**Background**

Survey crews map crops, soils and mine tailings by the light they reflect, from visible to short-wave infrared. They need a ready-to-fly system: a hexacopter with a co-aligned hyperspectral line imager under it. Two people take it to the field in a van or by air. We expect to build 60 systems a year.

**Goals**

- Record 400 to 1000 nm and 900 to 2500 nm at once, with both bands looking at the same strip of ground.
- Hover for at least 15 minutes with the imager, with a fifth of the charge left.
- Lift a rated payload of 6 kg, with thrust of at least 1.7 times the weight at that payload.
- Keep the image steady: a sideways acceleration of 0.1 g may tilt the imager by no more than 1 mrad against the airframe.
- Let the imager come off as one unit with ordinary hand tools, so that other sensors can fly.

**Constraints**

- Mass ready to fly with the imager: 15 kg at most.
- Folded by hand, without tools, it stands within 0.9 by 0.9 m and 0.85 m high.
- Each battery holds no more than 100 Wh, the limit for carrying by air, and is changed by hand.
- Our other sensors clamp to two parallel 12 mm rails, 155 mm apart between centres. Some look out to the horizon, so in flight no part of the airframe may reach below the payload.
- It must survive a landing that puts 200 N on one end of the landing gear.
- Use is outdoors in dry weather, from 0 to 40 °C.
- Made parts and assembly should cost under 10,000 euros a system, without optics, cameras, motors and other bought electronics. Tooling should stay under 80,000 euros in all.

---

**What the brief turns into**

With 6 kg on board I expect 15.6 kg, or 153 N. Thrust of 1.7 times that is 260 N, so each of six rotors must give at least 43 N. I design for 50 N. The other hard cases are 200 N on one end of a skid, and 0.1 g sideways on a 4 kg imager.

**1. Six rotors, driven directly**

Propellers of 533 mm stand on a 1133 mm circle. By estimate, one gives 50 N for 1.3 N m at 4,800 rpm, and hovers on 0.6 N m at 3,200 rpm. The motor turns 130 rpm/V: on 44.4 V that is 5,770 rpm unloaded, so no gearing is needed. It is rated for 0.8 N m and peaks at 1.5, so hover is continuous and full thrust is for bursts.

Each blade swings on a 6 mm steel pin. Its pull of about 890 N acts 3.85 mm above the hub: 890 × 3.85 / 21.2 mm³ = 162 MPa, even without the strap that joins the pin tops.

**2. Six small batteries instead of one**

Fifteen minutes at an estimated 1.71 kW, with a fifth of the charge left, needs about 530 Wh on board, and one such pack breaks the 100 Wh limit. Six packs of 22.2 V × 4.5 Ah hold 99.9 Wh each. They slide in radially between the arms, behind a latch, and are wired as three series pairs in parallel.

**3. Arms that fold down**

Rigid arms span 1.67 m. Arms folding sideways would overlap: each reaches 443 mm past its hinge, and the hinges are only 168 mm apart. Folding down uses the height that the legs need anyway.

- Full thrust makes 50 N × 0.408 m = 20 N m at the hinge. It presses the aluminium root against a wall of its bracket, some 25 mm above the pin, with 0.8 kN. The lock therefore carries the arm only on the ground.
- A hand-turned knob draws a stud on the root inward. The stud is eccentric and is set once to take up play.
- The tube is 28 by 25 mm. At the root's end it sees 50 × 372 / 786 mm³ = 24 MPa.
- The cost aim picks phenolic laminate for the hub plates and most tubes. Carbon-epoxy would be stiffer but dearer. Aluminium arm tubes would add about 0.3 kg. The price is flex, given under the trade-offs. Only the landing gear needs stronger tubes, of glass-epoxy.

**4. Legs that leave the view**

Fixed legs must stand below the payload, which the horizon view forbids. Each leg swings up 78° by a servo, crank and links, with a spring to help. Leg down, the crank stands 5° past centre against its fork, so a landing does not load the servo. I estimate under 1 N m at the servo, against 1.2 rated and 3.4 peak.

A 200 N landing acts 281 mm from the strut: 56 N m. The leg's two steel-backed bushes, 13.7 mm apart between centres, take 4.1 kN each from this moment, a mean of 43 MPa on 8 by 12 mm. Their outer ends see more, and the links' push adds to it, but they are rated for 250.

**5. A soft mount with a stay**

A gimbal would have to fit both driven axes into the 1.4 kg left under the mass limit. The imager carries its own inertial unit, which records where it points, so I mount it without drives.

Four gel isolators of 7 N/mm give √(28,000 / 4) / 2π = 13 Hz of bounce, well under the rotors' 53 Hz in hover. Alone they fail sideways: 3.9 N acting 234 mm below them, over 59 N m/rad, tilts the imager by 15 mrad. So a 20 mm aluminium tube reaches down from the mount plate and holds the imager by a gel bush near its centre of mass. Stops meet after 2.5 mm.

**6. Two spectrometers on one plate**

The two bands need different detectors. Each has its own lens, slit, concave mirror and convex grating. Both frames stand on dowels on one 8 mm chassis plate, so their axes stay parallel, 54 mm apart along the flight line. The infrared camera's cooler and electronics give off 14 W; a finned sink of about 0.8 W/K in a fan's stream runs 18 K above the air.

**7. Moulds only for what repeats**

- *Injection-moulded:* motor mounts, battery bays, shells and caps, 360 each a year, and 720 blades. The housings get draft. Skid caps are pressed in rubber.
- *Sintered nylon:* top cover, knobs, antenna clamps and imager covers. They are either few or so small that printing costs less than a tool.
- *Milled or turned aluminium:* brackets, roots, forks, optics frames, motor bases and bell caps, with bores reamed where pins run. Pins, axles, motor shafts and flux rings are turned in steel.
- *Investment-cast:* the skid tees, whose blended sockets would waste much of a milled block. The strut's socket is bored afterwards.
- *Sawn, routed or laser-cut:* tubes, hub plates and thin metal plates.

**8. Wiring that folds**

Each arm has a 30 A fuse for a 19 A peak. Its three leads run inside the tube as a coil with 90 mm of slack; folding draws out 27 mm. An anchor bonded in the tube keeps the pull off the controller's pads. The payload's three plugs stay on the aircraft's leads, and their sockets are fixed in the mount plate.

**Bought parts**

Motor stators and magnets, 688 bearings, servos, cells, connectors, avionics, antennas, isolators, lenses, mirrors, gratings, cameras, computer and standard fasteners.

**Order of assembly**

1. Build each motor, screw it to its mount, solder its tails to the controller, and clamp the mount on its arm.
2. Fit brackets, legs, radio and distribution board to the lower plate.
3. Screw the arm plugs home, pin the arms, set in the bays and close the upper plate, which already carries avionics and masts.
4. Add cover, knobs, GNSS pucks and antennas. Set each stud to its knob.
5. Slide the clamps on the rails. Bond the rails in their hangers with the screw holes in line, and hang them before the epoxy sets.
6. Dowel the optics to the chassis, focus by lapping the shims, close the imager, hang it on its mount, and screw the mount under the rail clamps.
7. Fit propellers and batteries.

**Service**

- Payload: four screws from below and three plugs.
- Arm: open the knob, take out one clip and one pin, then, with the arm drawn out on its coiled leads, undo two hood screws and pull the plug. The two side arms also have antenna leads to free.
- Battery: lift the latch and pull.

**Check against the brief**

| Target | Verdict |
|---|---|
| Both bands, same strip | To be measured on a target; by layout the infrared detector covers 21.7° across the flight line, the visible one 22.3°, and the spectra take 4.1 of 7.7 mm and 2.1 of 3.6 mm |
| 15 min hover | To be tested; 480 Wh / 1.71 kW gives an estimated 17 min |
| 6 kg payload, thrust 1.7 × weight | 1.94 by calculation, with the arms' 8° tilt; to be tested |
| Tilt under 1 mrad at 0.1 g | To be tested; estimate 0.6 to 0.9 |
| Imager off as one unit | Met: four M4 screws, turned by a 2.5 mm hex key in the 98 mm above the imager, and three plugs |
| 15 kg | To be weighed; 9.6 kg of aircraft and packs + 4 kg of imager and mount = 13.6 kg |
| Folded size | Met, about 0.75 by 0.6 m and 0.73 m high, within 0.9 by 0.9 and 0.85 |
| 100 Wh a battery, changed by hand | Met, 99.9 Wh |
| 12 mm rails, 155 mm apart | Met: 12 mm tubes, 2 × 77.5 = 155 mm |
| Nothing below the payload | Met with the imager; raised skids are some 400 mm above its underside, the hangers' screw heads 330, and the lowest parts, the aircraft's leads to the payload plug, 300. Other sensors must reach over 45 mm below the rails' centres |
| 200 N on a skid's end | To be tested; by calculation the skid sees 138 MPa and breaks near 250, see below. The fork's screws and the 3 mm hub plate must still be worked out for the 56 N m |
| Dry weather, 0 to 40 °C | To be tested, with hover time at 0 °C, where cells give less; the cooler's sink reaches 58 °C at 40 °C, which its maker must confirm |
| Cost and tooling | Open, not costed; parts, assembly, six injection moulds and the tools for tees and rubber must be priced before release |

**Trade-offs**

- In that landing the skid sees 200 N × 250 mm / 363 mm³ = 138 MPa beside its tee, more than I trust phenolic laminate with. The strut, which also bends sideways because the leg leans, sees about 60 N m / 614 mm³ = 97 MPa, close to that material's limit. Skids and struts are therefore glass-epoxy tubes, which break near 250 MPa: 250 / 138 = 1.8 times what the skid sees. They cost more and add 0.1 kg. Before release they must pass a drop test with 200 N on a skid's end. Carbon would detune and shade the two radio antennas, which hang 5 mm beside the raised struts.
- With a modulus of 8 GPa, an arm bends about 10 mm at full thrust and swings near 18 Hz. Flight control must be proven against that.
- Motors have only shielded bearings and varnish, so rain stays excluded.

design.py (build123d, millimetres) builds the pieces and their assembly, and ends with product, the parts list, where each made piece names the folder of its shop programs. Its other words: bodies: what moves as one, the first standing still; joins: how the copies of a body hold; joints: a tree, each at 0 in the pose drawn; stops: copies that meet at the end of a range; loops: pins that close a linkage; followers: pushed along until they touch; springs: their two ends; cables: drawn only; order: each copy with the way it comes from, and how far; show: about six seconds of the product at work; limbs: a latch, tab or flap that bends as part of its piece; yearly: how many are made in a year; spec: the ratings, loads, sizes and flows of such a product; drives: what moves each axis; tools: tool points with their payload; balances: it walks, flies, swims or balances. Part 1 of 5:

FILE: design.py
"""X runs aft, y to starboard. Heights named _H count from the top of the lower hub plate."""

import functools
import math

from build123d import *


# ---------------------------------------------------------------- hub
HUB_Z = 409  # over the imager's lowest face; lowered, the skids reach 76 further
ARM_ANGLES = [30 + 60 * k for k in range(6)]
BAY_ANGLES = [60 * k for k in range(6)]
NOSE_ARMS, PLAIN_ARMS = (2, 3), (0, 1, 4, 5)
STARBOARD_ARM, PORT_ARM = SIDE_ARMS = 1, 4
FREE_ARMS = (0, 2, 3, 5)
PLATE_T, HUB_GAP = 3, 41
DECK_H = HUB_GAP + PLATE_T
PLATE_APOTHEM, PLATE_TAB_W, PLATE_TIP, LOWER_PLATE_TIP = 147, 48, 164.9, 163
PLATE_WINDOW = [(92, -16), (112, -16), (112, 30), (92, 30)]  # under each bay
LOWER_WINDOW_D, UPPER_WINDOW = 56, (44, 0, 16, 56)  # cable ways

# ---------------------------------------------------------------- arm hinge and lock
PIN_R, PIN_H, PIN_D, PIN_PLAY = 168, 11, 5, 0.04
DIHEDRAL, ARM_FOLD, SIDE_ARM_FOLD = 8, 90, 85  # a side arm stops short of its leg
FORK_W, FORK_GAP, EYE_W = 36, 26, 25.7  # of arm brackets and leg forks
BUSH_D, BUSH_L, BUSH_PRESS, BUSH_PLAY, PIN_PRESS = 7, 10, 0.04, 0.05, 0.03  # pressed in, a bush closes by its interference and runs with 0.05
DOWEL_D, DOWEL_PRESS, DOWEL_PLAY, TUBE_PIN_L, TUBE_HOLE, EYE_CHAMFER = 3, 0.015, 0.02, 4, 3.1, 0.5
BRACKET_BACK, BRACKET_STOP, BRACKET_TOE, BRACKET_FRONT, TOE_TOP = 136, 156, 159, 176, 12
BRACKET_SCREWS = [(142, -12.5), (142, 12.5)]
BRACKET_WINDOW = [(139, 10), (148.5, 10), (153.5, 32), (139, 32)]  # through it, finger and thumb reach the arm's plug
STOP_BAR, BUFFER_W = (163.5, 168, -23, -11), 15  # x and height of the bar below the fork; its buffer takes a dropped arm's 2.3 J with 1.5 kN
LOOM_H, BRACKET_WAY, ROOT_WAY, WAY_R = 27, (22, 12), (20, 12), 4.2
ARM_PLUG_SIZE, ARM_SOCKET_BACK, ARM_PLUG_JOINT, ARM_PLUG_END, PLUG_NOSE_L, PLUG_FLANGE = (16, 8), 129, 139, 147, 7, 1.5  # XT60
HOOD_FLANGE, HOOD_T, HOOD_SCREWS, HOOD_GRIP_L = (11.5, 12.6, 24), 2.5, [(-7.5, 16.6), (7.5, 16.6)], 5  # half width, foot and top of the flange
LOOM_LEADS, ANCHOR_L = [(3.2, -1.7, -0.8), (3.2, 1.7, -0.8), (2, 0, 1.4)], 8  # plus, minus, signal: diameter and place in the bundle
COIL_START, COIL_R, COIL_PITCH, COIL_TURNS = 70, 9, 60, 4  # the coiled loom has 90 of slack, and the fold draws out 27
TUBE_D, TUBE_WALL, TUBE_Z, GLUE_PLAY = 28, 1.5, 19, 0.1
ROOT_D, ROOT_START, ROOT_END, ROOT_SOCKET = 32, 8, 36, 26
ROOT_EYE_R, ROOT_TOP, ROOT_RIB_ANGLE, ROOT_RIB_GAP, ROOT_PIN_X = 6.5, 33, 14, 18, 26
ROOT_HEEL, ROOT_THROAT = 20, (-5.2, 10.5, 4.2)  # below its stop face, the root clears the plug's hood
STUD_D, STUD_L, STUD_X, STUD_DEPTH = 6, 16, 0, 6.5
STUD_FOOT_D, STUD_THROW, STUD_KEY, STUD_SOCKET_L, STUD_PILOT, STUD_SCREW_L = 8, 0.8, 2.5, 3, 4, 8  # an eccentric
KNOB_R, KNOB_SWING, KNOB_BOSS_D = 142, 60, 17
KNOB_LUG_R, KNOB_LUG_W, KNOB_LUG_ARC = 6.5, 3, 40
SHOULDER_D, SHOULDER_L, SHOULDER_THREAD = 5, 20, 7  # the knob's shoulder screw, M4
KNOB_REACH, KNOB_UNDER, KNOB_TOP, KNOB_SPRING_L = 32, 4.5, 24, 1.8
KNOB_FLOOR = SHOULDER_L - PLATE_T - KNOB_SPRING_L
KNOB_CAM = [(10, -0.03), (0, -0.03), (-10, 0.35), (-24, 2), (-40, 2)]  # bearing, gap from the stud: a 16 degree ramp, then a 5 degree cam
KNOB_SKIRT = (27.5, -22, 1.8)  # the lip's end, which carries the ramp: reach, bearing, radius
DETENT, DETENT_ROOT, DETENT_LIFT = (14.2, 16.4, -4.6, 0.4), 19, 3.5  # a finger that the stud lifts by 0.7 with 8 N, and that snaps behind it
DETENT_NOSE, DETENT_NOSE_R = (16.2, -2.35, 6.3), 1.8

# ---------------------------------------------------------------- motor mount
WHEELBASE, STATOR_OVER_TUBE, MOTOR_TWIST = 1133, 23, 3
MOTOR_X = round((WHEELBASE / 2 - PIN_R + (TUBE_Z + STATOR_OVER_TUBE) * math.sin(math.radians(DIHEDRAL))) / math.cos(math.radians(DIHEDRAL)), 1)
MOUNT_D, MOUNT_HALF, MOUNT_WALL, MOUNT_CEILING, MOTOR_SEAT = 70, 10, 2.5, 6.5, 9.5
SLEEVE_MOUTH, SLEEVE_FLOOR = -81, -51
SLEEVE_ROWS = [(-81, 33, 33), (-66, 33, 33), (-52, 33, 33), (-44, 33, 30), (-36, 33, 22), (-28, 33, 18.5)]  # x, width, height
DUCT_ROWS = [(-51, 25.5, 25), (-44, 25, 23), (-36, 24.5, 15.5), (-26, 24, 11.5)]
CLAMP_SCREWS, CLAMP_Z, CLAMP_HALF, CLAMP_SLIT = (-74, -63), -19.5, 5, 1.5
KEY_SCREW_X, KEY_SCREW_SEAT = -68.5, 20  # its tip enters the tube and sets the motor's twist
LENS_W = 12
ESC_D, ESC_FLAT, ESC_T, ESC_Z = 62, -23, 1.6, 2
ESC_SCREWS = [(0, -27), (0, 27)]
PHASE_HOLES = [(23.5 * math.cos(a), 23.5 * math.sin(a)) for a in map(math.radians, (-30, 0, 30))]
WIRE_HOLE, THIN_WIRE_HOLE, PHASE_LEAD_D = 3, 2.15, 1.8
ESC_PADS = [(-19, -7), (-19, 7), (-19, 0)]  # plus, minus, signal
TUBE_L = round(MOTOR_X + SLEEVE_FLOOR - (ROOT_END - ROOT_SOCKET), 1)

# ---------------------------------------------------------------- 6010 outrunner, heights from its foot
BASE_D, BASE_FLANGE, BASE_SHOULDER_D, BASE_NECK_D, BASE_TOP, BASE_BORE = 42, 5, 25, 22, 20, 14
NECK_FLAT = 10.2  # it clocks the stator's tails to their holes
MOTOR_SCREWS = [(16 * math.cos(a), 16 * math.sin(a)) for a in (math.radians(45 + 90 * k) for k in range(4))]
SHAFT_D, BEARING_D, BEARING_W, BEARING_SPLIT, BALL_D = 8, 16, 5, 10.6, 2.4  # deep-groove ball bearing 688
STATOR_D, STATOR_Z, STATOR_T, STATOR_SLOTS, POLES = 60, 9, 10, 24, 28
BELL_D, RING_BORE, RING_FOOT, RING_TOP, MAGNET_BORE, MAGNET_Z, MAGNET_L = 66.6, 64, 3.5, 23, 60.6, 8, 12
CAP_RIM, CAP_TOP, CAP_HUB_D, CAP_VANES, LID_T = 24.5, 28, 28, 8, 1
SHAFT_HEAD_D, SHAFT_HEAD_T, SHAFT_PRESS, SHAFT_END = 11, 2.5, 0.03, -2.2
JOURNAL_D, PRELOAD_GAP = SHAFT_D - 0.01, 0.8  # g5: the shaft slides into its bearings, and a wave washer preloads them

# ---------------------------------------------------------------- propeller, 21 x 7 inch
PROP_D, BLADE_PIVOT, BLADE_ROOT_T, BLADE_ROOT_R, BLADE_FOLD = 533, 17, 4.5, 7.5, 106
PROP_FOOT, PROP_SEAT, PROP_POST, STRAP_T, STRAP_W = 29, 37.7, 44.5, 2, 15
HUB_SCREW_SEAT = PROP_FOOT + 2.5
PROP_SCREWS = [(0, -10.5), (0, 10.5)]
BLADE_PIVOTS = [(-BLADE_PIVOT, 0), (BLADE_PIVOT, 0)]
BLADE_PIN_D, BLADE_PIN_HEAD, BLADE_PIN_THREAD, BLADE_WASHER_T = 6, (8, 1), 5, 1.6
BLADE_Z = PROP_SEAT + BLADE_WASHER_T + BLADE_ROOT_T / 2
BLADE_ROWS = [  # from the pivot: x, leading edge, trailing edge, angle, thickness
    (9, 7, -7, 0, 4.2), (15, 7.5, -8, 4, 4.2), (21, 8.5, -13.5, 12, 4.2), (28, 10, -28, 20, 4.2), (37, 11, -39, 23, 4.2), (48, 11.5, -40, 22, 4.2),
    (65, 11.5, -37.5, 19, 4), (95, 11, -33, 14.5, 3.6), (130, 10, -28, 11.5, 3.1), (165, 9, -23, 9.5, 2.7), (200, 7.5, -18.5, 8, 2.3),
    (230, 6, -15, 7, 2), (243, 4.5, -13.5, 6.5, 1.8), (PROP_D / 2 - BLADE_PIVOT, 1, -12, 6.5, 1.6)]
BLADE_EDGE, BLADE_SPAR = 0.9, -11  # the sections twist about the spar
BLADE_CAMBER, CAMBER_SPAN = 0.06, (9, 37)  # of the chord, growing from the root: 51 N for 1.3 N m at 4800 rpm
ROTOR_ANGLES = [97, 55, 65, 10, 96, 120]
ROTOR_SENSE = [1, -1, 1, -1, 1, -1]  # 1: anticlockwise from above

# ---------------------------------------------------------------- batteries, each about its own middle line
BAY_OFFSET, BAY_END, BAY_MOUTH, BAY_W = 7, 84, 180, 88
BAY_ROOM = [(86, 82.8, 36.3), (BAY_MOUTH, 84.5, 38)]  # x, width, height
BAY_LEAD = [(BAY_MOUTH - 2.5, 84.3, 37.8), (BAY_MOUTH, 87.5, 39.4)]  # the chamfer of its mouth
BAY_PEGS, BAY_PEG_D, BAY_PANEL = [(128, -25), (128, 25)], 5, (148.5, 30, 1)  # the raised panel: start, half width, height
BAY_POCKET = (153, 175, 14, 27)  # in the panel, on each side of the latch
LATCH_ROOT, LATCH_KNEE, LATCH_TIP, LATCH_RISE, LATCH_W, LATCH_LIFT = 155, 187, 194, 5, 20, 4
TOOTH_X, TOOTH_W, TOOTH_T = 183.5, 9, 1.6
SHELL_ROWS, SHELL_WALL = [(86.8, 79.8, 33.3), (90.8, 82.2, 35.7), (180.3, 83.9, 37.4)], 1.2  # its nose tapers
CELL_RIB_TOP, BARRIER_SIZE, BARRIER_T, END_PAD_T = 91, (73, 33), 1.5, 1.4  # at each end the cells bear on a foam pad and a laminate barrier
CELL_START, CELL_END, CELL_SIDES, CELL_T = CELL_RIB_TOP + BARRIER_T + END_PAD_T, 185.6, (-37.7, 39.3), 30.6  # the cells can swell by 9 to 14 per cent
BARRIER_SEAT, LEDGE_YS = CELL_END + END_PAD_T + BARRIER_T, range(-33, 34, 6)  # the ribs in the cap take 150 g of shock with 25 MPa
CELL_FOAM_W, CELL_FOAM_T, CELL_FOAM_END, CELL_RIB_Z, LEAD_LANE = 6, 2.2, 178, 11.5, -38.8
PACK_FACE, PACK_W, PACK_T, PACK_WALL = 199, 92, 37.4, 1.6
GRIP_STEPS, GRIP_PITCH, GRIP_STEP, GRIP_HALF = 3, 4.5, 0.5, 11  # finger ribs
GAUGE_LAMPS, KEY_Y, KEY_D, STATUS_LAMP = (-27, -18, -9, 0), 20, 15, (34, -9)
GAUGE_X, GAUGE_W, GAUGE_T, GAUGE_HEIGHT = 190.5, 76, 1.6, 30  # battery board
GAUGE_PEGS, GAUGE_PEG_D, GAUGE_PAD = [(-33.5, 12), (33.5, 12)], 2.4, (60, 10)
PLUG_W, PLUG_T, PLUG_Z, PLUG_NOSE, PLUG_POLES = 24, 7, -2, 75, (-9, -5, -1, 3, 9)
PACK_PADS, CELL_PADS = [(-36, -6.5), (-36, 3.5), (-36, -1.5)], [(-26, -10.4), (-2, 10), (5, -12.5)]  # plus, minus, data or taps
STRIP_SLOT, TAP_W = (1, 6.4), 16  # plated slots for the 6 x 0.6 strips, which lie 4 apart

# ---------------------------------------------------------------- distribution board and avionics
BOARD_D, BOARD_H, BOARD_T, BOARD_HOLE = 158, 12, 2, 22
BOARD_SCREWS = [(42 * math.cos(a), 42 * math.sin(a)) for a in (math.radians(10 + 60 * k) for k in range(6))]
ARM_PADS = [(68, 1.5), (68, 8.5), (74, 5)]  # plus, minus, signal, about each arm's line
SOCKET_X, SOCKET_PINS, SOCKET_HOLE = 69.5, [(x, y) for y in (-9, 9) for x in (-2.5, 2.5)], 2.4
AVIONICS_PADS, SIGNAL_PAD = [(50, -2.5), (50, 2.5)], (41, -12)
PAYLOAD_PADS, RETRACT_PADS = [(-17, 12), (-17, 17)], [(-17, -12), (-17, -17)]
FOAM_T = 3
CONTROLLER, CONTROLLER_X = (64, 42, 20), -4
IMU, IMU_PLACES = (34, 26.5, 20), [(-72, -15), (-72, 15)]
POWER_UNIT, POWER_UNIT_AT = (51, 34, 13.5), (-8, 48)
TRAY, TRAY_T, TRAY_SCREWS = (-92, -42, -31, 31), 1.5, [(-48, -22), (-48, 22)]
RADIO, RADIO_X = (97, 145, -34, 34, 21), 121
RADIO_SCREWS = [(RADIO_X, -9), (RADIO_X, 9)]

# ---------------------------------------------------------------- top cover
COVER_T, COVER_RISE = 1.8, 47
COVER_FACETS = [(180, 124, 28), (152, 118, 22), (130, 98, 15), (110, 108, 40), (90, 104, 43), (55, 90, 37), (30, 80, 25), (0, 74, 23)]  # bearing, foot, lean
COVER_SCREW_R = 111
COVER_SCREWS = [(COVER_SCREW_R * math.cos(math.radians(a)), COVER_SCREW_R * math.sin(math.radians(a))) for a in ARM_ANGLES[1:5]]

# ---------------------------------------------------------------- GNSS masts, heights from their pins
MASTS = [(100, 55, -9), (-137, 0, 180), (100, -55, 9)]  # x, y, the way it folds
MAST_PIN_H, MAST_PIN_D, MAST_POST_D, MAST_TONGUE, MAST_CHEEK, MAST_SEAT = 15, 2.5, 10, 3, 3.5, -6
MAST_PIN_L, MAST_PIN_HOLE = 8, MAST_PIN_D - 0.015
MAST_SCREWS = [(0, -10), (0, 10)]
FOOT_SHOULDER, FOOT_THREAD_END, FOOT_TOP, FOOT_SOCKET = 6.5, 27, 45, 14
COLLAR_D, COLLAR_L, COLLAR_THREAD, COLLAR_LIFT = 13, 24, 10, 13
MAST_ROD_D, PUCK_Z, PUCK_D, PUCK_PLATE_T = 5, 141, 61, 2
MAST_ROD_L = PUCK_Z - 1 - (FOOT_TOP - FOOT_SOCKET)

# ---------------------------------------------------------------- antennas
WHIP_X, WHIP_Y, RING_W, RING_SCREW_Z = 162, 17, 16, -20
STALK_D, STALK_L = 5, 172
DISH_X, DISH_SIDE, DISH_FOOT, DISH_D, DISH_T = 66, -9, 18, 76, 1.5
DISH_SCREWS = [(32 * math.cos(a), 32 * math.sin(a)) for a in (math.radians(35 + 120 * k) for k in range(3))]
LINK_MAST, LINK_OFFSET, LINK_D, LINK_L, LINK_Z = (-5, -123), 15, 22, 72, 131
LINK_SEAM, COAX_CLIP_Z, COAX_CLIP_OFFSET = 17, 82, 4.6

# ---------------------------------------------------------------- legs, about their pivots: x outboard
LEG_Y, LEG_H, LEG_L, LEG_UP, LEG_TRAVEL = 110, -46, 450, 8, 78
LEG_OVERRUN = 0.3  # the leg goes so much further while its crank passes centre
FORK_TOP, FORK_WEB, FORK_BACK, FORK_FRONT, FORK_EAR = -LEG_H - PLATE_T, 9, -53, 51, 9.5
LEG_PIN_D, LEG_BUSH_D, LEG_BUSH_L = 8, 10, 12
FORK_UNDER = FORK_TOP - FORK_WEB
FORK_SCREWS, HEAD_ROOM_D = (-46, -30, 18), 7
SPRING_ANCHOR, SPRING_LEVER, SPRING_Y = (-40, 37.5), (16, 6), 27.5
CRANK_AT, CRANK_R, CRANK_HUB_R, OVER_CENTRE = (-34, 24), 17, 8, 5  # leg down, the crank stands past centre against the fork
LEVER_R, LEVER_ANGLE, LEVER_EYE, LEVER_T = 22, 120, 6, 10
LINK_W, LINK_T, LINK_PLAY, LINK_PIN_L, LINK_PIN_END_D = 11, 3, 0.2, 17, 4
AXLE_D, AXLE_HEAD_D, AXLE_FLAT, AXLE_BUSH_D, GRUB_ANGLE = 8, 11, 3.5, 10, -50
SPLINE_D, SPLINE_ROOT, SPLINE_TEETH, SPLINE_L, SPLINE_PLAY = 5.9, 5.4, 25, 3.6, 0.05  # 25-tooth servo spline
SERVO_TOP, SERVO_FLANGE, SERVO_EAR_T, SERVO_STUD = 23, 31, 2.5, 5
SERVO_BODY, SERVO_SCREWS = (-10, 30, -10, 10), [(x, z) for x in (-14, 34) for z in (-5, 5)]  # standard servo case, holes 48 x 10
STRUT_D, STRUT_WALL, STRUT_START, STRUT_END = 25, 1.5, 22, 437.5
LEG_SLEEVE_D, LEG_SLEEVE_START, LEG_SLEEVE_END, LEG_PIN_X, BAND_X = 29, 20, 46, 36, 220
TEE_SOCKET, TEE_D, TEE_W, TEE_SCREW, TEE_RING = -42, 32, 62, (-31, -21.5), (26, 5)
TEE_BOLT_X, TEE_BOLT_SEAT, TEE_BOLT_HOLE = -21, 17, 4.2  # through tee and strut, so that the skid can neither turn nor drop
TEE_BORE, TEE_SLIT, TEE_SLIT_END, TEE_STOCK = STRUT_D + 0.05, 3.2, -19.5, 0.6  # cast small and bored; 700 N on the thumb nut's screw close it on the strut
SKID_D, SKID_WALL, SKID_L, SKID_CAP_DEPTH = 18, 2, 552, 29

# ---------------------------------------------------------------- payload rails (12 mm, 155 apart) and imager mount
RAIL_D, RAIL_Y, RAIL_H, RAIL_L, HANGER_R = 12, 77.5, -62, 300, 155
HANGER_X = HANGER_R * math.cos(math.radians(30))
HANGER_TOP, HANGER_FOOT = -RAIL_H - PLATE_T, -11.5
DRUM_X, DRUM_D, DRUM_WALL = 15, 94, 1.5
SKIRT_D, SKIRT_L, SKIRT_FOOT, SKIRT_SCREW_Z, SKIRT_SCREWS = 100.4, 18, 2.7, 15, 12  # the collar at the shroud's foot, heights from that foot
CLAMP_XS, CLAMP_T, CLAMP_BOLT, CLAMP_TOP = (DRUM_X - 75, DRUM_X + 75), 10, 11, 9
LUG_BOLT, LUG_END, LUG_T, MOUNT_SIDE, MOUNT_FRONT = 18.5, 24, 8, 65, -78  # the payload drops out between the rails
TRAY_H, MOUNT_T, ISOLATOR_D, ISOLATOR_L = RAIL_H + CLAMP_TOP, 3, 15, 15
ISOLATORS = [(DRUM_X + x, y) for x in (-46, 46) for y in (-46, 46)]
FLOAT_H = TRAY_H + MOUNT_T + ISOLATOR_L
PILLAR_D, PILLARS = 10, [(DRUM_X + x, y) for x in (-28.5, 28.5) for y in (-28.5, 28.5)]
# The isolators carry the imager's weight. A stay from the mount plate holds it sideways, by a gel bush near the height of its centre of mass,
# so that 0.1 g tilts it less than 1 mrad. After 2.5 the pillars meet the mount plate and the head plate meets the stay
STAY_AT, STAY_D, STAY_WALL, STAY_BUSH_H, STAY_BUSH, SWAY = (DRUM_X, -24), 20, 2, -276, (28, 10), 2.5
STAY_FLANGE, STAY_SPIGOT_L, STAY_BOLT_R, STAY_OVERHANG = (38, 6), 25, 14, 7
STAY_SCREWS = [(STAY_BOLT_R * math.cos(a), STAY_BOLT_R * math.sin(a)) for a in map(math.radians, (0, 90, 180, 270))]
STAY_L = TRAY_H - STAY_FLANGE[1] - (STAY_BUSH_H - STAY_BUSH[1] / 2 - STAY_OVERHANG)
EYE_WALL, EYE_SCREWS = 3, [(STAY_AT[0] + x, STAY_BUSH_H) for x in (-13, 13)]
CABLE_WAY = (-25, -5, -15, 15)  # down the shroud, through mount plate and head plate
CONVERTER, CONVERTER_SCREWS = (90, 122, -50, 50, 32), [(106, -40), (106, 40)]
PAYLOAD_PLUGS = [((-45, 16), (16, 8), 18), ((-58, 4), (10, 5), 12)]  # XT60 and XT30: place, section, length of the aircraft's plug
SOCKET_DROP = 10
ANTENNA_PLUG, ANTENNA_PLUG_D, ANTENNA_PLUG_ENDS = (-64, 26), 6.4, (-9, 14)  # SMA
GEAR_BOX, GEAR_BOX_SCREWS, GEAR_BOX_DROP = (-124, -82, -48, 48, 20), [(-103, -38), (-103, 38)], 30

# ---------------------------------------------------------------- imager, in the hub's frame
SKIN_T, SKIN_TOP, SKIN_BOTTOM, SKIN_BACK, LID_BULGE = 2.5, -151, -404, 65, 80
SKIN_FRONT, SKIN_BROW, SKIN_STEP = -55, -85, (-264, -240)
SKIN_LEFT, SKIN_RIGHT, SKIN_CHEEK, SKIN_HUMP = -62, 88, -80, 113
SKIN_BEVEL = [(-13, SKIN_BROW), (SKIN_HUMP, -8)]
HEAD_T, HEAD_H = 5, SKIN_TOP - SKIN_T
PILLAR_L, SHROUD_L = FLOAT_H - HEAD_H, TRAY_H - SWAY - HEAD_H
OPTICS_Y, FRAME_W, CHASSIS_T, CHASSIS_WEB, FRONT_T = 17, 44, 8, 2, 2
CHASSIS_Y, FRONT_Y = OPTICS_Y + FRAME_W / 2, OPTICS_Y - FRAME_W / 2
HEAD_SCREWS = [(x, CHASSIS_Y + CHASSIS_T / 2) for x in (-25, 15, 55)]
CHANNELS = [(-21, -343.5), (33, -253)]  # VNIR and SWIR: x, slit height
SLIT_X, MIRROR_R, MIRROR_BACK, MIRROR_SIZE, GRATING_D = 15, 75, 82, (66, 40, 18), 15  # concentric spectrometer, f/2.5
BANDS = [(400, 1000, 90), (900, 2500, 67)]  # first and last wavelength in nm, and the grating's lines a mm
GRATING_RS = (38.5, 38.7)  # more than half the mirror's, which brings the two foci of an off-axis slit together: 4 and 12 microns rms at the worst
CAMERA_XS = [round(-SLIT_X - r * lines * (first + last) / 2e6, 1) for r, (first, last, lines) in zip(GRATING_RS, BANDS)]  # the middle of each first-order spectrum
FOLD_Z, FOLD_SPAN, FOLD_W, FOLD_T = 26, (-9, 13), 25, 5  # a flat mirror turns the SWIR spectrum aside, so far before its focus
SWIR_WALL, SWIR_FOOT, ARRAY_DEPTH = (-40, -31.5), (-15, 4), 12  # the frame's wall and the corner that clears the VNIR frame; the cooled array lies 12 behind its window
SWIR_WINDOW_X, NOSE_D, APERTURE_D = CAMERA_XS[1] - FOLD_Z + ARRAY_DEPTH, 22, 18
SWIR_BODY, SWIR_FLANGE_T, SWIR_SCREWS = (-19, 29, -23, 39, 66), 4, [(y, z) for y in (-15, 15) for z in (-12, 12)]  # y and z about the camera's axis, and its length
C_MOUNT_D, C_MOUNT_PITCH, C_MOUNT_FLANGE = 25.4, 25.4 / 32, -17.5  # C-mount, 1 inch x 32
FRAME_HALF, FRAME_ROOM, FRAME_TOP, SHIM_T = 37, 33.5, 91, 1
SLIT_LENGTHS, SLIT_D, FILTER_D, FILTER_TOP, KEY_FLAT, SEAT_CORNER = (6, 10.4), 20, 22, 1.5, 1.5, 4.1
FRAME_SCREWS, POST_Z, POST_W, POST_L = [[(-29, -8), (29, -8), (0, 86.5)], [(-13, 15), (29, -8), (0, 86.5)]], 23, 10, 20
FRAME_DOWELS, POST_DOWELS, DOWEL_L, DOWEL_DEPTH = [(0, -8), (10, 86.5)], (-6.5, 6.5), 10, 6
GRATING_FOOT_D, GRATING_FOOT_L, GRATING_CORNER, MIRROR_SPIGOT_D, MIRROR_SPIGOT_L = 8, 2.5, 1.6, 10, 4
MIRROR_SCREWS, CAMERA_SCREWS, GRATING_SEAT_D = [(-16, -12), (16, -12), (0, 11)], (-17, 17), GRATING_FOOT_D + 0.04
SINK_AT, SINK_Y, SINK_SIZE, SINK_BASE, SINK_RIB_W = (-40, -219), OPTICS_Y + SWIR_BODY[1], (60, 56, 16), 3, 6.4  # on the SWIR camera's back: length, width, height
FIN_PITCH, FIN_T, FAN_SIZE, FAN_PITCH = 3.6, 1.2, (40, 10), 32  # 0.8 W/K in the fan's stream
FAN_SCREWS = [(SINK_AT[0] + side * FAN_PITCH / 2, SINK_AT[1] + side * FAN_PITCH / 2) for side in (-1, 1)]
SINK_SCREWS = [(SINK_AT[0] + side * 25, SINK_AT[1] - side * FAN_PITCH / 2) for side in (-1, 1)]
HUMP_SCREWS, HUMP_PLATE, HUMP_T = [(y, z) for y in (4, 50) for z in (-283, -224)], (-2, 55, -288, -219), 5
CHASSIS_EDGE, EDGE_SCREWS = SKIN_HUMP - SKIN_T - 0.1 - HUMP_T, [(CHASSIS_Y + CHASSIS_T / 2, z) for z in (-272, -235)]
FACE_SCREWS, BROW_SCREW = [(-42, -284), (-42, -372), (26, -370)], (-30, -173)
POST_D, BRACES = 8, [(-50, -166)]
COMPUTER, COMPUTER_SCREWS = (-64, -4, -247, -182, 24), [(x, z) for x in (-57, -11) for z in (-241, -188)]
DATA_COIL, SERVICE_COIL = (-22, 16, 7.5, 12), (-26, 14, 4, 13)  # the panel sockets' leads: x and radius of the coil, pitch, quarter turns
DATA_PLUG, SERVICE_PLUG, COMPUTER_PORT = (14, 12, 8), (12, 7, 14), (9, 4, 6)  # their plugs, and the nose of each
NAVIGATOR, NAVIGATOR_SCREWS = (38, 98, -255, -188, 17), [(44, -249), (90, -194)]
DRIVE, DRIVE_SCREWS = (14, 74, -386, -306, 7), [(19, -380), (69, -312)]
PORT_X, PORT_SIZE, PORT_T, WINDOW_D, WINDOW_BEVEL = 21, (110, 58), 5, 48, 0.8
PORT_EAR, PORT_EAR_R, PORT_EAR_T, PORT_EAR_BLEND = 58, 4, 3, 3.2
PORT_SCREWS = [(PORT_X + side * PORT_EAR, OPTICS_Y) for side in (-1, 1)]
LENS_XS = [x + SLIT_X for x, _ in CHANNELS]
LID_SCREW_Y = 56
LID_SCREWS = [((-42, SKIN_BOTTOM), (0, 0, 1)), ((70, SKIN_BOTTOM), (0, 0, 1)), ((SKIN_RIGHT, -330), (-1, 0, 0)), ((SKIN_RIGHT, -366), (-1, 0, 0)), ((SKIN_CHEEK, -185), (1, 0, 0))]
DATA_SOCKET, POWER_SOCKET = (-58, -224, 20, 38, 22), (-36, -322, 16, 32, 10)  # y, z, width, height, how far it stands out
BLANK_AT, BLANK_HOLE, BLANK_HEAD = (-43, -385), 6.4, (9, 4)  # a spare socket hole, plugged

PITCH = {2: 0.4, 2.5: 0.45, 3: 0.5, 4: 0.7, 5: 0.8}
FREE = {2.2: 2.6, 2.5: 2.9, 3: 3.4, 4: 4.5, 5: 5.5}
SUNK = {2.5: 5.65, 3: 6.75, 4: 9}  # countersinks for ISO 10642 heads
CUT = Mode.SUBTRACT
UP, DOWN, PLUS_X, MINUS_X, PLUS_Y, MINUS_Y = (0, 0, 1), (0, 0, -1), (1, 0, 0), (-1, 0, 0), (0, 1, 0), (0, -1, 0)
SIDE, END = Plane.XZ, Plane.YZ  # a SIDE sketch is extruded toward -y
ON_FLOOR = (Align.CENTER, Align.CENTER, Align.MIN)


# ================================================================ features
def polar(r, degrees, centre=(0, 0)):
    return (centre[0] + r * math.cos(math.radians(degrees)), centre[1] + r * math.sin(math.radians(degrees)))


def spun(point, degrees):
    return tuple(Vector(*point).rotate(Axis.Z, degrees))[:2]


def outline(corners):
    """A polygon of (x, y) or (x, y, radius) corners."""
    flat = [c[:2] for c in corners]
    area = sum(a[0] * b[1] - b[0] * a[1] for a, b in zip(flat, flat[1:] + flat[:1]))
    with BuildSketch() as sketch:
        Polygon(*(flat if area > 0 else flat[::-1]), align=None)
        for x, y, radius in (c for c in corners if len(c) > 2 and c[2]):
            fillet(sketch.vertices().sort_by_distance((x, y, 0))[0], radius)
    return sketch.sketch


def oblong(x0, x1, y0, y1, radius=0):
    with BuildSketch() as sketch:
        with Locations(((x0 + x1) / 2, (y0 + y1) / 2)):
            RectangleRounded(x1 - x0, y1 - y0, radius) if radius else Rectangle(x1 - x0, y1 - y0)
    return sketch.sketch


def taper(a, ra, b, rb):
    """Two circles and their tangents."""
    way = math.degrees(math.atan2(b[1] - a[1], b[0] - a[0]))
    open_by = math.degrees(math.acos((ra - rb) / math.dist(a, b)))
    with BuildSketch() as sketch:
        with BuildLine():
            ThreePointArc(polar(ra, way + open_by, a), polar(-ra, way, a), polar(ra, way - open_by, a))
            Line(polar(ra, way - open_by, a), polar(rb, way - open_by, b))
            ThreePointArc(polar(rb, way - open_by, b), polar(rb, way, b), polar(rb, way + open_by, b))
            Line(polar(rb, way + open_by, b), polar(ra, way + open_by, a))
        make_face()
    return sketch.sketch


def centred(size, radius=0, grown=0, at=0):
    """An oblong of (width, height), so much larger all round, whose middle lies at a height."""
    width, height = size
    return oblong(-width / 2 - grown, width / 2 + grown, at - height / 2 - grown, at + height / 2 + grown, radius and radius + grown)


def keyed(d, radius):
    """A round with one flat, which clocks it in its seat."""
    with BuildSketch() as sketch:
        Circle(d / 2)
        add(oblong(d / 2 - KEY_FLAT, d, -d, d), mode=CUT)
        fillet(sketch.vertices().group_by(Axis.X)[-1], radius)
    return sketch.sketch


def xt_section(size, grown=0):
    """A connector's section, keyed by two bevelled corners."""
    x, y = (side / 2 + grown for side in size)
    bevel = 0.3 * size[1] + 0.6 * grown
    return outline([(-x, -y), (x - bevel, -y), (x, bevel - y), (x, y - bevel), (x - bevel, y), (-x, y)])


def pad(sketch, low, high, plane=Plane.XY, mode=Mode.ADD, draft=0):
    """Extrudes a sketch from low to high along the plane's normal."""
    extrude(plane.offset(low) * sketch, amount=abs(high - low), dir=plane.z_dir * math.copysign(1, high - low), taper=draft, mode=mode)


def block(x0, x1, y0, y1, z0, z1, radius=0, mode=Mode.ADD):
    pad(oblong(min(x0, x1), max(x0, x1), min(y0, y1), max(y0, y1), radius), z0, z1, mode=mode)


def boss(d, starts, way, length, mode=Mode.ADD, end_d=None):
    with Locations(*[Plane(origin=start, z_dir=way).location for start in starts]):
        Cone(d / 2, end_d / 2, length, align=ON_FLOOR, mode=mode) if end_d is not None else Cylinder(d / 2, length, align=ON_FLOOR, mode=mode)


def bore(d, starts, way, depth, lead=0):
    boss(d, starts, way, depth, CUT)
    if lead:
        boss(d + 2 * lead, starts, way, lead, CUT, d)


def tapped(d, starts, way, depth):
    """A blind thread, drilled three pitches deeper."""
    bore(d, starts, way, depth)
    bore(d - PITCH[d], starts, way, depth + 3 * PITCH[d])


def sunk(d, starts, way, depth):
    """A clearance hole for an ISO 10642 head."""
    bore(FREE[d], starts, way, depth, lead=(SUNK[d] - FREE[d]) / 2)


def chamfer_cheeks(part, leading):
    """Lead-ins on the edges by which a root enters its fork."""
    cheeks = [face for face in part.faces() if face.geom_type == GeomType.PLANE and abs(abs(face.center().Y) - EYE_W / 2) < 1e-3]
    chamfer([edge for face in cheeks for edge in face.outer_wire().edges() if leading(edge @ 0.5)], EYE_CHAMFER)


def turned(profile, mode=Mode.ADD):
    """Revolves (radius, z) corners about z."""
    revolve(SIDE * outline(profile), Axis.Z, mode=mode)


def at_z(points, z):
    return [(x, y, z) for x, y in points]


def at_y(points, y):
    return [(x, y, z) for x, z in points]


def at_x(points, x):
    return [(x, y, z) for y, z in points]


def tube(d, wall, length):
    with BuildPart() as part:
        Cylinder(d / 2, length, align=ON_FLOOR)
        if wall:
            Cylinder(d / 2 - wall, length, align=ON_FLOOR, mode=CUT)
    return part.part


def tapered_box(rows, radius, mode=Mode.ADD):
    """A box along x through rows of (x, width, height)."""
    loft([END.offset(x) * oblong(-w / 2, w / 2, -h / 2, h / 2, radius) for x, w, h in rows], ruled=True, mode=mode)


def oval_loft(rows, ruled=False):
    sections = []
    for x, w, h in rows:
        with BuildSketch(END.offset(x)) as section:
            Ellipse(w / 2, h / 2, rotation=0)
        sections.append(section.sketch)
    loft(sections, ruled=ruled)


# ================================================================ hub
def hub_plate_outline(tip):
    shoulder = (PLATE_APOTHEM - PLATE_TAB_W / 4) / math.cos(math.radians(30))
    tab = ((shoulder, -PLATE_TAB_W / 2, 6), (tip, -PLATE_TAB_W / 2, 3), (tip, PLATE_TAB_W / 2, 3), (shoulder, PLATE_TAB_W / 2, 6))
    return outline([(*spun((x, y), angle), radius) for angle in ARM_ANGLES for x, y, radius in tab])


def round_the_hub(points, angles=ARM_ANGLES):
    return [spun(point, angle) for angle in angles for point in points]


PEG_PLACES = round_the_hub([(x, y + BAY_OFFSET) for x, y in BAY_PEGS], BAY_ANGLES)
FORK_PLACES = round_the_hub([(LEG_Y + x, 0) for x in FORK_SCREWS], (90, 270))
MAST_PLACES = [tuple(Vector(x, y) + Vector(*spun(screw, way)))[:2] for x, y, way in MASTS for screw in MAST_SCREWS]


def make_lower_plate():
    with BuildPart() as part:
        pad(hub_plate_outline(LOWER_PLATE_TIP), -PLATE_T, 0)
        for angle in BAY_ANGLES:
            pad(outline([(*spun(corner, angle), 5) for corner in PLATE_WINDOW]), -PLATE_T, 0, mode=CUT)
        bore(LOWER_WINDOW_D, [(0, 0, 0)], DOWN, PLATE_T)
        bore(FREE[3], at_z(round_the_hub(BRACKET_SCREWS) + BOARD_SCREWS, 0), DOWN, PLATE_T)
        bore(FREE[4], at_z(round_the_hub([(HANGER_R, 0)]) + FORK_PLACES, 0), DOWN, PLATE_T)
        bore(BAY_PEG_D + 0.2, at_z(PEG_PLACES, 0), DOWN, PLATE_T)
        sunk(2.5, at_z(RADIO_SCREWS, 0), DOWN, PLATE_T)
        sunk(3, at_z(GEAR_BOX_SCREWS, 0), DOWN, PLATE_T)
    return part.part


def make_upper_plate():
    x, y, length, width = UPPER_WINDOW
    with BuildPart() as part:
        pad(hub_plate_outline(PLATE_TIP), 0, PLATE_T)
        with BuildSketch():
            with PolarLocations(0, 6, ARM_ANGLES[0]):
                add(oblong(BRACKET_STOP - 3, PLATE_TIP + 10, -FORK_GAP / 2 - 1.5, FORK_GAP / 2 + 1.5, 6))
                with Locations((KNOB_R, 0)):  # the arc in which the knob's lug runs
                    SlotArc(Edge.make_circle(KNOB_LUG_R, start_angle=182 - KNOB_LUG_ARC, end_angle=178 + KNOB_SWING), KNOB_LUG_W + 0.5)
            add(oblong(x - length / 2, x + length / 2, y - width / 2, y + width / 2, 6))
            add(oblong(-30, 20, -62, -36, 6))
        extrude(amount=PLATE_T, mode=CUT)
        bore(FREE[3], at_z(round_the_hub(BRACKET_SCREWS) + TRAY_SCREWS + [LINK_MAST], 0), UP, PLATE_T)
        bore(SHOULDER_D, at_z(round_the_hub([(KNOB_R, 0)]), 0), UP, PLATE_T)  # a close fit on the knob's screw, which locates the bracket
        bore(4.2, at_z(COVER_SCREWS, 0), UP, PLATE_T)
        bore(BAY_PEG_D + 0.2, at_z(PEG_PLACES, 0), UP, PLATE_T)
        sunk(2.5, at_z(MAST_PLACES, 0), UP, PLATE_T)
    return part.part


def cover_body(wall):
    with BuildPart() as part:
        block(-140, 90, -120, 120, -wall, COVER_RISE - wall)
        for bearing, foot, lean in COVER_FACETS:
            for way in {bearing % 360, -bearing % 360}:
                normal = Vector(*polar(math.cos(math.radians(lean)), way), math.sin(math.radians(lean)))
                split(bisect_by=Plane(origin=Vector(*polar(foot, way)) - normal * wall, z_dir=normal), keep=Keep.BOTTOM)
    return part.part


COVER_CABLE_WAYS = [((60, 38), 25), ((-104, -33), 180), ((60, -38), -25), ((14, -90), 270)]


def make_top_cover():
    with BuildPart() as part:
        add(cover_body(0))
        for screw in COVER_SCREWS:
            pad(taper(screw, 5.5, (screw[0] * 0.85, screw[1] * 0.85), 8), 0, PLATE_T)
        add(cover_body(COVER_T), mode=CUT)
        bore(FREE[3], at_z(COVER_SCREWS, 0), UP, PLATE_T)
        for (x, y), way in COVER_CABLE_WAYS:
            pad(oblong(-5, 5, -5, 9, 4), -6, 22, Plane(origin=(x, y, 0), x_dir=(*polar(1, way + 90), 0), z_dir=(*polar(1, way), 0)), CUT)
    return part.part


def make_imu_tray():
    x0, x1, y0, y1 = TRAY
    with BuildPart() as part:
        pad(outline([(x0, y0, 5), (x1, y0, 4), (x1, y1, 4), (x0, y1, 5)]), 0, TRAY_T)
        bore(FREE[3], at_z(TRAY_SCREWS, 0), UP, TRAY_T)
    return part.part


def make_distribution_board():
    with BuildPart() as part:
        Cylinder(BOARD_D / 2, BOARD_T, align=ON_FLOOR)
        bore(3.2, at_z(BOARD_SCREWS, 0), UP, BOARD_T)
        bore(BOARD_HOLE, [(0, 0, 0)], UP, BOARD_T)
        bore(SOCKET_HOLE, at_z(round_the_hub([(SOCKET_X + x, BAY_OFFSET + y) for x, y in SOCKET_PINS], BAY_ANGLES), 0), UP, BOARD_T)
        bore(WIRE_HOLE, at_z(round_the_hub(ARM_PADS[:2]), 0), UP, BOARD_T)
        bore(THIN_WIRE_HOLE, at_z(AVIONICS_PADS + PAYLOAD_PADS + RETRACT_PADS, 0), UP, BOARD_T)
    return part.part


# ================================================================ arm hinge and lock
def make_arm_bracket():
    """Its cheeks reach down past the plate's tip, and carry the bar that stops the folded arm."""
    half, (back, face, foot, top) = FORK_W / 2, STOP_BAR
    with BuildPart() as part:
        pad(outline([(BRACKET_BACK, 0), (back, 0), (back, foot, 1), (face + 1, foot, 2), (BRACKET_FRONT, 4, 10), (BRACKET_FRONT, 15, 6), (PLATE_TIP, HUB_GAP), (BRACKET_BACK, HUB_GAP)]), -half, half, SIDE)
        block(face, BRACKET_FRONT, -FORK_GAP / 2, FORK_GAP / 2, foot, HUB_GAP, mode=CUT)
        pad(oblong(-FORK_GAP / 2, FORK_GAP / 2, top, HUB_GAP + 5, 3.2), BRACKET_TOE, BRACKET_FRONT, END, CUT)
        pad(oblong(-FORK_GAP / 2, FORK_GAP / 2, TOE_TOP, HUB_GAP + 5, 3.2), BRACKET_STOP, BRACKET_FRONT, END, CUT)
        pad(outline([(x, z, WAY_R) for x, z in BRACKET_WINDOW]), -half, half, SIDE, CUT)
        pad(centred(BRACKET_WAY, WAY_R, at=LOOM_H), BRACKET_BACK, BRACKET_TOE, END, CUT)
        bore(PIN_D, [(PIN_R, half, PIN_H)], MINUS_Y, FORK_W, lead=0.3)
        bore(3, at_z(BRACKET_SCREWS, 0), UP, LOOM_H / 2)
        bore(3, at_z(BRACKET_SCREWS, HUB_GAP), DOWN, HUB_GAP - LOOM_H)
        bore(4, [(KNOB_R, 0, HUB_GAP)], DOWN, HUB_GAP - LOOM_H)
        bore(3, at_x(HOOD_SCREWS, BRACKET_STOP), MINUS_X, 8)
        tapped(4, [(HANGER_R, 0, 0)], UP, 9.5)
    return part.part


def fold_buffer(fold):
    """A wedge of 90 Shore A on the stop bar; the sleeve of the folded arm's root lies along its face."""
    _, face, foot, top = STOP_BAR
    lean, under = math.radians(fold - DIHEDRAL), TUBE_Z - ROOT_D / 2
    reach = [(PIN_R + under / math.sin(lean) + (PIN_H - z) / math.tan(lean), z) for z in (foot + 0.5, top)]
    with BuildPart() as part:
        pad(outline([(face, top), (face, foot + 0.5), *reach]), 0, BUFFER_W)
    return part.part


def make_fold_buffer():
    return fold_buffer(ARM_FOLD)


def make_side_fold_buffer():
    return fold_buffer(SIDE_ARM_FOLD)


def heel_x(z):
    """The root's stop face, upright when the arm is raised."""
    return (BRACKET_STOP - PIN_R + z * math.sin(math.radians(DIHEDRAL))) / math.cos(math.radians(DIHEDRAL))


def make_arm_root():
    rib_start = polar(ROOT_EYE_R, ROOT_RIB_ANGLE - 90)
    rib_end = rib_start[1] + (ROOT_END - rib_start[0]) * math.tan(math.radians(ROOT_RIB_ANGLE))
    half = EYE_W / 2
    with BuildPart() as part:
        with BuildSketch(END.offset(ROOT_START)) as sleeve:
            with Locations((0, TUBE_Z)):
                Circle(ROOT_D / 2)
            add(oblong(-half, -ROOT_RIB_GAP / 2, -ROOT_EYE_R, TUBE_Z))
            add(oblong(ROOT_RIB_GAP / 2, half, -ROOT_EYE_R, TUBE_Z))
            fillet([v for v in sleeve.vertices() if 0 < v.Y < TUBE_Z - 5], 3.2)
        extrude(amount=ROOT_END - ROOT_START)
        with BuildSketch(SIDE):
            Circle(ROOT_EYE_R)
            add(outline([(0, 0), rib_start, (ROOT_START, rib_start[1]), (ROOT_START, ROOT_TOP), (heel_x(ROOT_TOP), ROOT_TOP), (heel_x(ROOT_HEEL), ROOT_HEEL), ROOT_THROAT, polar(ROOT_EYE_R, 172)]))
        extrude(amount=half, both=True)
        pad(outline([rib_start, (ROOT_END, rib_end), (ROOT_END, -10), (rib_start[0], -10)]), -20, 20, SIDE, CUT)
        chamfer_cheeks(part, lambda middle: middle.X < heel_x(ROOT_TOP) or middle.Z < 0)
        bore(TUBE_D + GLUE_PLAY, [(ROOT_END, 0, TUBE_Z)], MINUS_X, ROOT_SOCKET, lead=0.5)
        pad(centred(ROOT_WAY, WAY_R, at=TUBE_Z), heel_x(0), ROOT_END, END, CUT)
        bore(DOWEL_D - DOWEL_PRESS, [(ROOT_PIN_X, 0, TUBE_Z + ROOT_D / 2)], DOWN, TUBE_PIN_L)
        bore(BUSH_D, [(0, half, 0)], MINUS_Y, EYE_W, lead=0.3)
        bore(BUSH_D, [(0, -half, 0)], PLUS_Y, 1, lead=0.3)
        bore(STUD_FOOT_D, [(STUD_X, STUD_THROW, ROOT_TOP)], DOWN, STUD_DEPTH, lead=0.3)
        bore(STUD_BORE, [(STUD_X, STUD_THROW, ROOT_TOP)], DOWN, ROOT_TOP - TUBE_Z)
        bore(3, [(STUD_X, half, STUD_SCREW_Z)], MINUS_Y, half - STUD_THROW)
    return part.part


STUD_SCREW_Z, STUD_FOOT_R, STUD_BORE = ROOT_TOP - STUD_DEPTH / 2, (STUD_FOOT_D - PIN_PLAY) / 2, STUD_FOOT_D - 0.3
STUD_FOOT = [(STUD_FOOT_R - 0.3, 0), (STUD_FOOT_R, 0.3), (STUD_FOOT_R, STUD_DEPTH)]
STUD_HEAD = [(STUD_D / 2 - 0.6, STUD_L), (STUD_D / 2, STUD_L - 0.6), (STUD_D / 2, STUD_DEPTH)]
STUD_SOCKET = [polar((STUD_KEY + 0.05) / math.sqrt(3), 60 * k) for k in range(6)]


def make_lock_stud():
    """Its head is off centre. It is turned with a key until the cam takes up all play of knob and hinge and draws the arm 0.15 further; a set screw holds it so"""
    with BuildPart() as part:
        turned([(0, 0), *STUD_FOOT, (0, STUD_DEPTH)])
        boss(STUD_D, [(0, -STUD_THROW, STUD_DEPTH)], UP, STUD_HEAD[1][1] - STUD_DEPTH)
        boss(STUD_D, [(0, -STUD_THROW, STUD_HEAD[1][1])], UP, STUD_L - STUD_HEAD[1][1], end_d=2 * STUD_HEAD[0][0])
        bore(STUD_KEY, [(0, -STUD_THROW, STUD_L)], DOWN, STUD_PILOT)
        pad(Pos(0, -STUD_THROW) * outline(STUD_SOCKET), STUD_L - STUD_SOCKET_L, STUD_L, mode=CUT)
    return part.part


PIN_GROOVE = (FORK_W + 0.1, 0.75, 4)  # from the head, width, diameter: DIN 6799 size 4
PIN_R_TURNED = (PIN_D - PIN_PLAY) / 2

PIN_PROFILE = [(PIN_R_TURNED - 0.3, FORK_W + 2.1), (PIN_R_TURNED, FORK_W + 1.8), (PIN_R_TURNED, 0), (3.5, 0), (3.5, -1.2)]  # short enough to free its arm beside a bay


def clip_pin(profile, groove):
    start, width, d = groove
    with BuildPart() as part:
        turned([(0, profile[0][1]), *profile, (0, profile[-1][1])])
        turned([(d / 2, start), (d, start), (d, start + width), (d / 2, start + width)], CUT)
    return part.part


def make_hinge_pin():
    return clip_pin(PIN_PROFILE, PIN_GROOVE)


STUD_PLACE = Pos(PIN_R - KNOB_R, 0, PIN_H - DECK_H) * Rot(0, -DIHEDRAL, 0) * Pos(STUD_X, 0, ROOT_TOP - STUD_DEPTH)
STUD_TIP = (STUD_PLACE * Pos(0, 0, STUD_L)).position
GROOVE_TOP = STUD_TIP.Z + 0.8


def knob_groove(z):
    """The groove's section at a height; its outer wall leans with the stud."""
    lean = math.radians(DIHEDRAL)
    inner, outer = STUD_TIP.X - STUD_D / 2 - 0.4, STUD_TIP.X + (STUD_TIP.Z - z) * math.tan(lean) + STUD_D / 2 / math.cos(lean)
    (first, first_gap), (last, last_gap) = KNOB_CAM[0], KNOB_CAM[-1]
    with BuildSketch(Plane.XY.offset(z)) as groove:
        with BuildLine():
            for (a, gap_a), (b, gap_b) in zip(KNOB_CAM, KNOB_CAM[1:]):
                ThreePointArc(polar(outer + gap_a, a), polar(outer + (gap_a + gap_b) / 2, (a + b) / 2), polar(outer + gap_b, b))
            Line(polar(outer + last_gap, last), polar(inner, last))
            ThreePointArc(polar(inner, last), polar(inner, 0), polar(inner, first))
            Line(polar(inner, first), polar(outer + first_gap, first))
        make_face()
    return groove.sketch


def make_lock_knob():
    """Its groove closes over the stud on the arm root and draws the arm up against its stop."""
    (x0, x1, y0, y1), (reach, bearing, radius), nose = DETENT, KNOB_SKIRT, (KNOB_REACH - 6, 0)
    slope = Plane(origin=(8, 0, KNOB_TOP), x_dir=(KNOB_REACH - 8, 0, -5), z_dir=(5, 0, KNOB_REACH - 8))
    with BuildPart() as part:
        pad(taper((0, 0), KNOB_BOSS_D / 2, nose, 6), KNOB_UNDER, KNOB_TOP)
        split(bisect_by=slope, keep=Keep.BOTTOM)
        pad(taper(nose, 5, polar(reach, bearing), radius), KNOB_UNDER, GROOVE_TOP + 2)
        boss(KNOB_BOSS_D, [(0, 0, 0)], UP, KNOB_UNDER)
        with BuildSketch():
            SlotArc(Edge.make_circle(KNOB_LUG_R, start_angle=180 - KNOB_LUG_ARC, end_angle=180), KNOB_LUG_W)
        extrude(amount=-2)
        block(x0 - 1.3, x1 + 2.2, y0 - 0.8, y1 + 0.8, KNOB_UNDER, DETENT_ROOT, mode=CUT)
        block(*DETENT, KNOB_UNDER, DETENT_ROOT)
        loft([knob_groove(KNOB_UNDER - 1), knob_groove(GROOVE_TOP)], ruled=True, mode=CUT)
        with Locations(DETENT_NOSE):
            Sphere(DETENT_NOSE_R - 0.02)
        bore(SHOULDER_D + 0.1, [(0, 0, 0)], UP, KNOB_FLOOR)
        bore(10, [(0, 0, KNOB_TOP)], DOWN, KNOB_TOP - KNOB_FLOOR)
        for x in (0.5, 7, 13.5):
            pad(oblong(x, x + 5, -3.8, 3.8, 1.2), -1, 1, slope, CUT)
    return part.part


TUBE_START = ROOT_END - ROOT_SOCKET
TUBE_HOLES = [*((ROOT_PIN_X - TUBE_START, bearing) for bearing in (0, 180)),  # along the tube, bearing
              *((TUBE_L + KEY_SCREW_X - SLEEVE_FLOOR, bearing) for bearing in (180 + MOTOR_TWIST, -MOTOR_TWIST))]


def make_arm_tube():
    """Turned over on the root's pin, it gives the motor the other twist."""
    with BuildPart() as part:
        add(tube(TUBE_D, TUBE_WALL, TUBE_L))
        for z, bearing in TUBE_HOLES:
            bore(TUBE_HOLE, [(0, 0, z)], (*polar(1, bearing), 0), TUBE_D)
    return part.part


def make_arm_socket():
    """It is bonded in the back of the bracket."""
    with BuildPart() as part:
        pad(xt_section(ARM_PLUG_SIZE), ARM_SOCKET_BACK, BRACKET_BACK, END)
        pad(centred(BRACKET_WAY, WAY_R, 1.5), BRACKET_BACK - PLUG_FLANGE, BRACKET_BACK, END)
        pad(centred(BRACKET_WAY, WAY_R, -0.05), BRACKET_BACK, ARM_PLUG_JOINT, END)
        pad(xt_section(ARM_PLUG_SIZE, -1.15), ARM_PLUG_JOINT - PLUG_NOSE_L - 0.3, ARM_PLUG_JOINT, END, CUT)
    return part.part


def make_arm_plug():
    with BuildPart() as part:
        pad(xt_section(ARM_PLUG_SIZE, -1.2), ARM_PLUG_JOINT - PLUG_NOSE_L, ARM_PLUG_JOINT, END)
        pad(xt_section(ARM_PLUG_SIZE), ARM_PLUG_JOINT, ARM_PLUG_END, END)
    return part.part


def loom_hole():
    """A close fit round the three leads, which are bonded in it."""
    with BuildSketch() as hole:
        for d, y, z in LOOM_LEADS:
            with Locations((y, z)):
                Circle(d / 2 + 0.5)
    return hole.sketch


def make_plug_hood():
    """Plug and loom are potted in it. Its two screws hold the plug home, and take the loom's pull to the bracket"""
    (half, foot, top), start, side = HOOD_FLANGE, ARM_PLUG_JOINT + 0.5, BRACKET_WAY[0] / 2
    with BuildPart() as part:
        pad(centred(BRACKET_WAY, WAY_R, -0.3), start, BRACKET_STOP - 0.3, END)
        pad(oblong(4 - side, side - 4, 0.6 - BRACKET_WAY[1] / 2, top - LOOM_H), BRACKET_STOP - 0.3, BRACKET_STOP, END)
        pad(oblong(-half, half, foot - LOOM_H, top - LOOM_H, 3), BRACKET_STOP, BRACKET_STOP + HOOD_T, END)
        pad(xt_section(ARM_PLUG_SIZE, 0.1), start, ARM_PLUG_END, END, CUT)
        pad(xt_section(ARM_PLUG_SIZE, -0.8), ARM_PLUG_END, BRACKET_STOP - HOOD_GRIP_L, END, CUT)
        pad(loom_hole(), ARM_PLUG_END, BRACKET_STOP + HOOD_T, END, CUT)
        for x in (142, 145, 148):  # finger grooves
            for way in (1, -1):
                block(x, x + 1.5, way * (side - 1.1), way * side, -side, side, mode=CUT)
        bore(FREE[3], [(BRACKET_STOP, y, z - LOOM_H) for y, z in HOOD_SCREWS], PLUS_X, HOOD_T)
    return part.part


def make_loom_anchor():
    """Bonded in the tube's outer end, it takes the coil's pull off the speed controller's pads"""
    d = TUBE_D - 2 * TUBE_WALL - 2 * GLUE_PLAY
    with BuildPart() as part:
        turned([(0, 0), (d / 2 - 0.6, 0), (d / 2, 0.6), (d / 2, ANCHOR_L), (0, ANCHOR_L)])
        pad(loom_hole(), 0, ANCHOR_L, mode=CUT)
        bore(5, [(*polar(8.3, 30 + 60 * k), 0) for k in range(6)], UP, ANCHOR_L)
    return part.part


def make_root_grommet():
    """It lines the root's way, and stands out over the lip that the folded loom bends round."""
    lip = ROOT_THROAT[0] - 2
    with BuildPart() as part:
        pad(centred(ROOT_WAY, WAY_R, 0.15, TUBE_Z), lip, TUBE_START, END)
        pad(centred(ROOT_WAY, WAY_R, 1.2, TUBE_Z), TUBE_START, TUBE_START + 1.5, END)
        pad(centred(ROOT_WAY, WAY_R, -1, TUBE_Z), lip, TUBE_START + 1.5, END, CUT)
    return part.part


# ================================================================ motor mount
def mount_room():
    """The hollow under the motor, less its two bosses."""
    inside = MOUNT_D - 2 * MOUNT_WALL
    with BuildPart() as part:
        boss(inside, [(0, 0, -MOUNT_HALF)], UP, MOUNT_HALF + MOUNT_CEILING, end_d=inside - 0.6)
        for x, y in ESC_SCREWS:
            pad(taper((x, y), 2.8, (x, y * 1.25), 1.2), ESC_Z, MOUNT_CEILING, mode=CUT, draft=-1)
        boss(1.75, at_z(ESC_SCREWS, 0), UP, ESC_Z + 7)
    return part.part


def mount_duct():
    with BuildPart() as part:
        boss(TUBE_D + GLUE_PLAY, [(SLEEVE_MOUTH, 0, 0)], PLUS_X, SLEEVE_FLOOR - SLEEVE_MOUTH)
        boss(TUBE_D + 1.1, [(SLEEVE_MOUTH, 0, 0)], PLUS_X, 0.5, end_d=TUBE_D + GLUE_PLAY)
        oval_loft(DUCT_ROWS, ruled=True)
    return part.part


def make_motor_mount(drilled=True):
    with BuildPart() as part:
        for way in (UP, DOWN):
            boss(MOUNT_D, [(0, 0, 0)], way, MOUNT_HALF, end_d=MOUNT_D - 0.4)
        fillet(part.edges().filter_by(GeomType.CIRCLE).group_by(Axis.Z)[-1], 1.2)
        oval_loft(SLEEVE_ROWS)
        pad(oblong(SLEEVE_MOUTH + 2, SLEEVE_FLOOR - 6, -CLAMP_HALF - 0.06, CLAMP_HALF + 0.06, 1), -12, CLAMP_Z - 4, draft=0.6)
        boss(7.4, [(KEY_SCREW_X, 0, TUBE_D / 2)], UP, KEY_SCREW_SEAT - TUBE_D / 2, end_d=7)
        add(mount_room(), mode=CUT)
        add(mount_duct(), mode=CUT)
        pad(oblong(SLEEVE_MOUTH - 1, SLEEVE_FLOOR - 3, -CLAMP_SLIT / 2, CLAMP_SLIT / 2), -12, CLAMP_Z - 5, mode=CUT, draft=-0.6)
        pad(oblong(MOUNT_D / 2 - 5, MOUNT_D / 2 + 2, -LENS_W / 2, LENS_W / 2), 0, -MOUNT_HALF, mode=CUT, draft=-1)
        bore(BASE_D + 0.2, [(0, 0, MOUNT_HALF)], DOWN, MOUNT_HALF - MOTOR_SEAT)
        bore(BEARING_D + 2, [(0, 0, MOUNT_HALF)], DOWN, MOUNT_HALF - MOUNT_CEILING)
        bore(FREE[3], at_z(MOTOR_SCREWS, MOUNT_HALF), DOWN, MOUNT_HALF - MOUNT_CEILING)
        bore(PHASE_LEAD_D + 0.8, at_z(PHASE_HOLES, MOUNT_HALF), DOWN, MOUNT_HALF - MOUNT_CEILING, lead=0.5)
        if drilled:
            bore(FREE[3], [(x, -8, CLAMP_Z) for x in CLAMP_SCREWS], PLUS_Y, 16)
            bore(3, [(KEY_SCREW_X, 0, KEY_SCREW_SEAT)], DOWN, KEY_SCREW_SEAT)
    return part.part
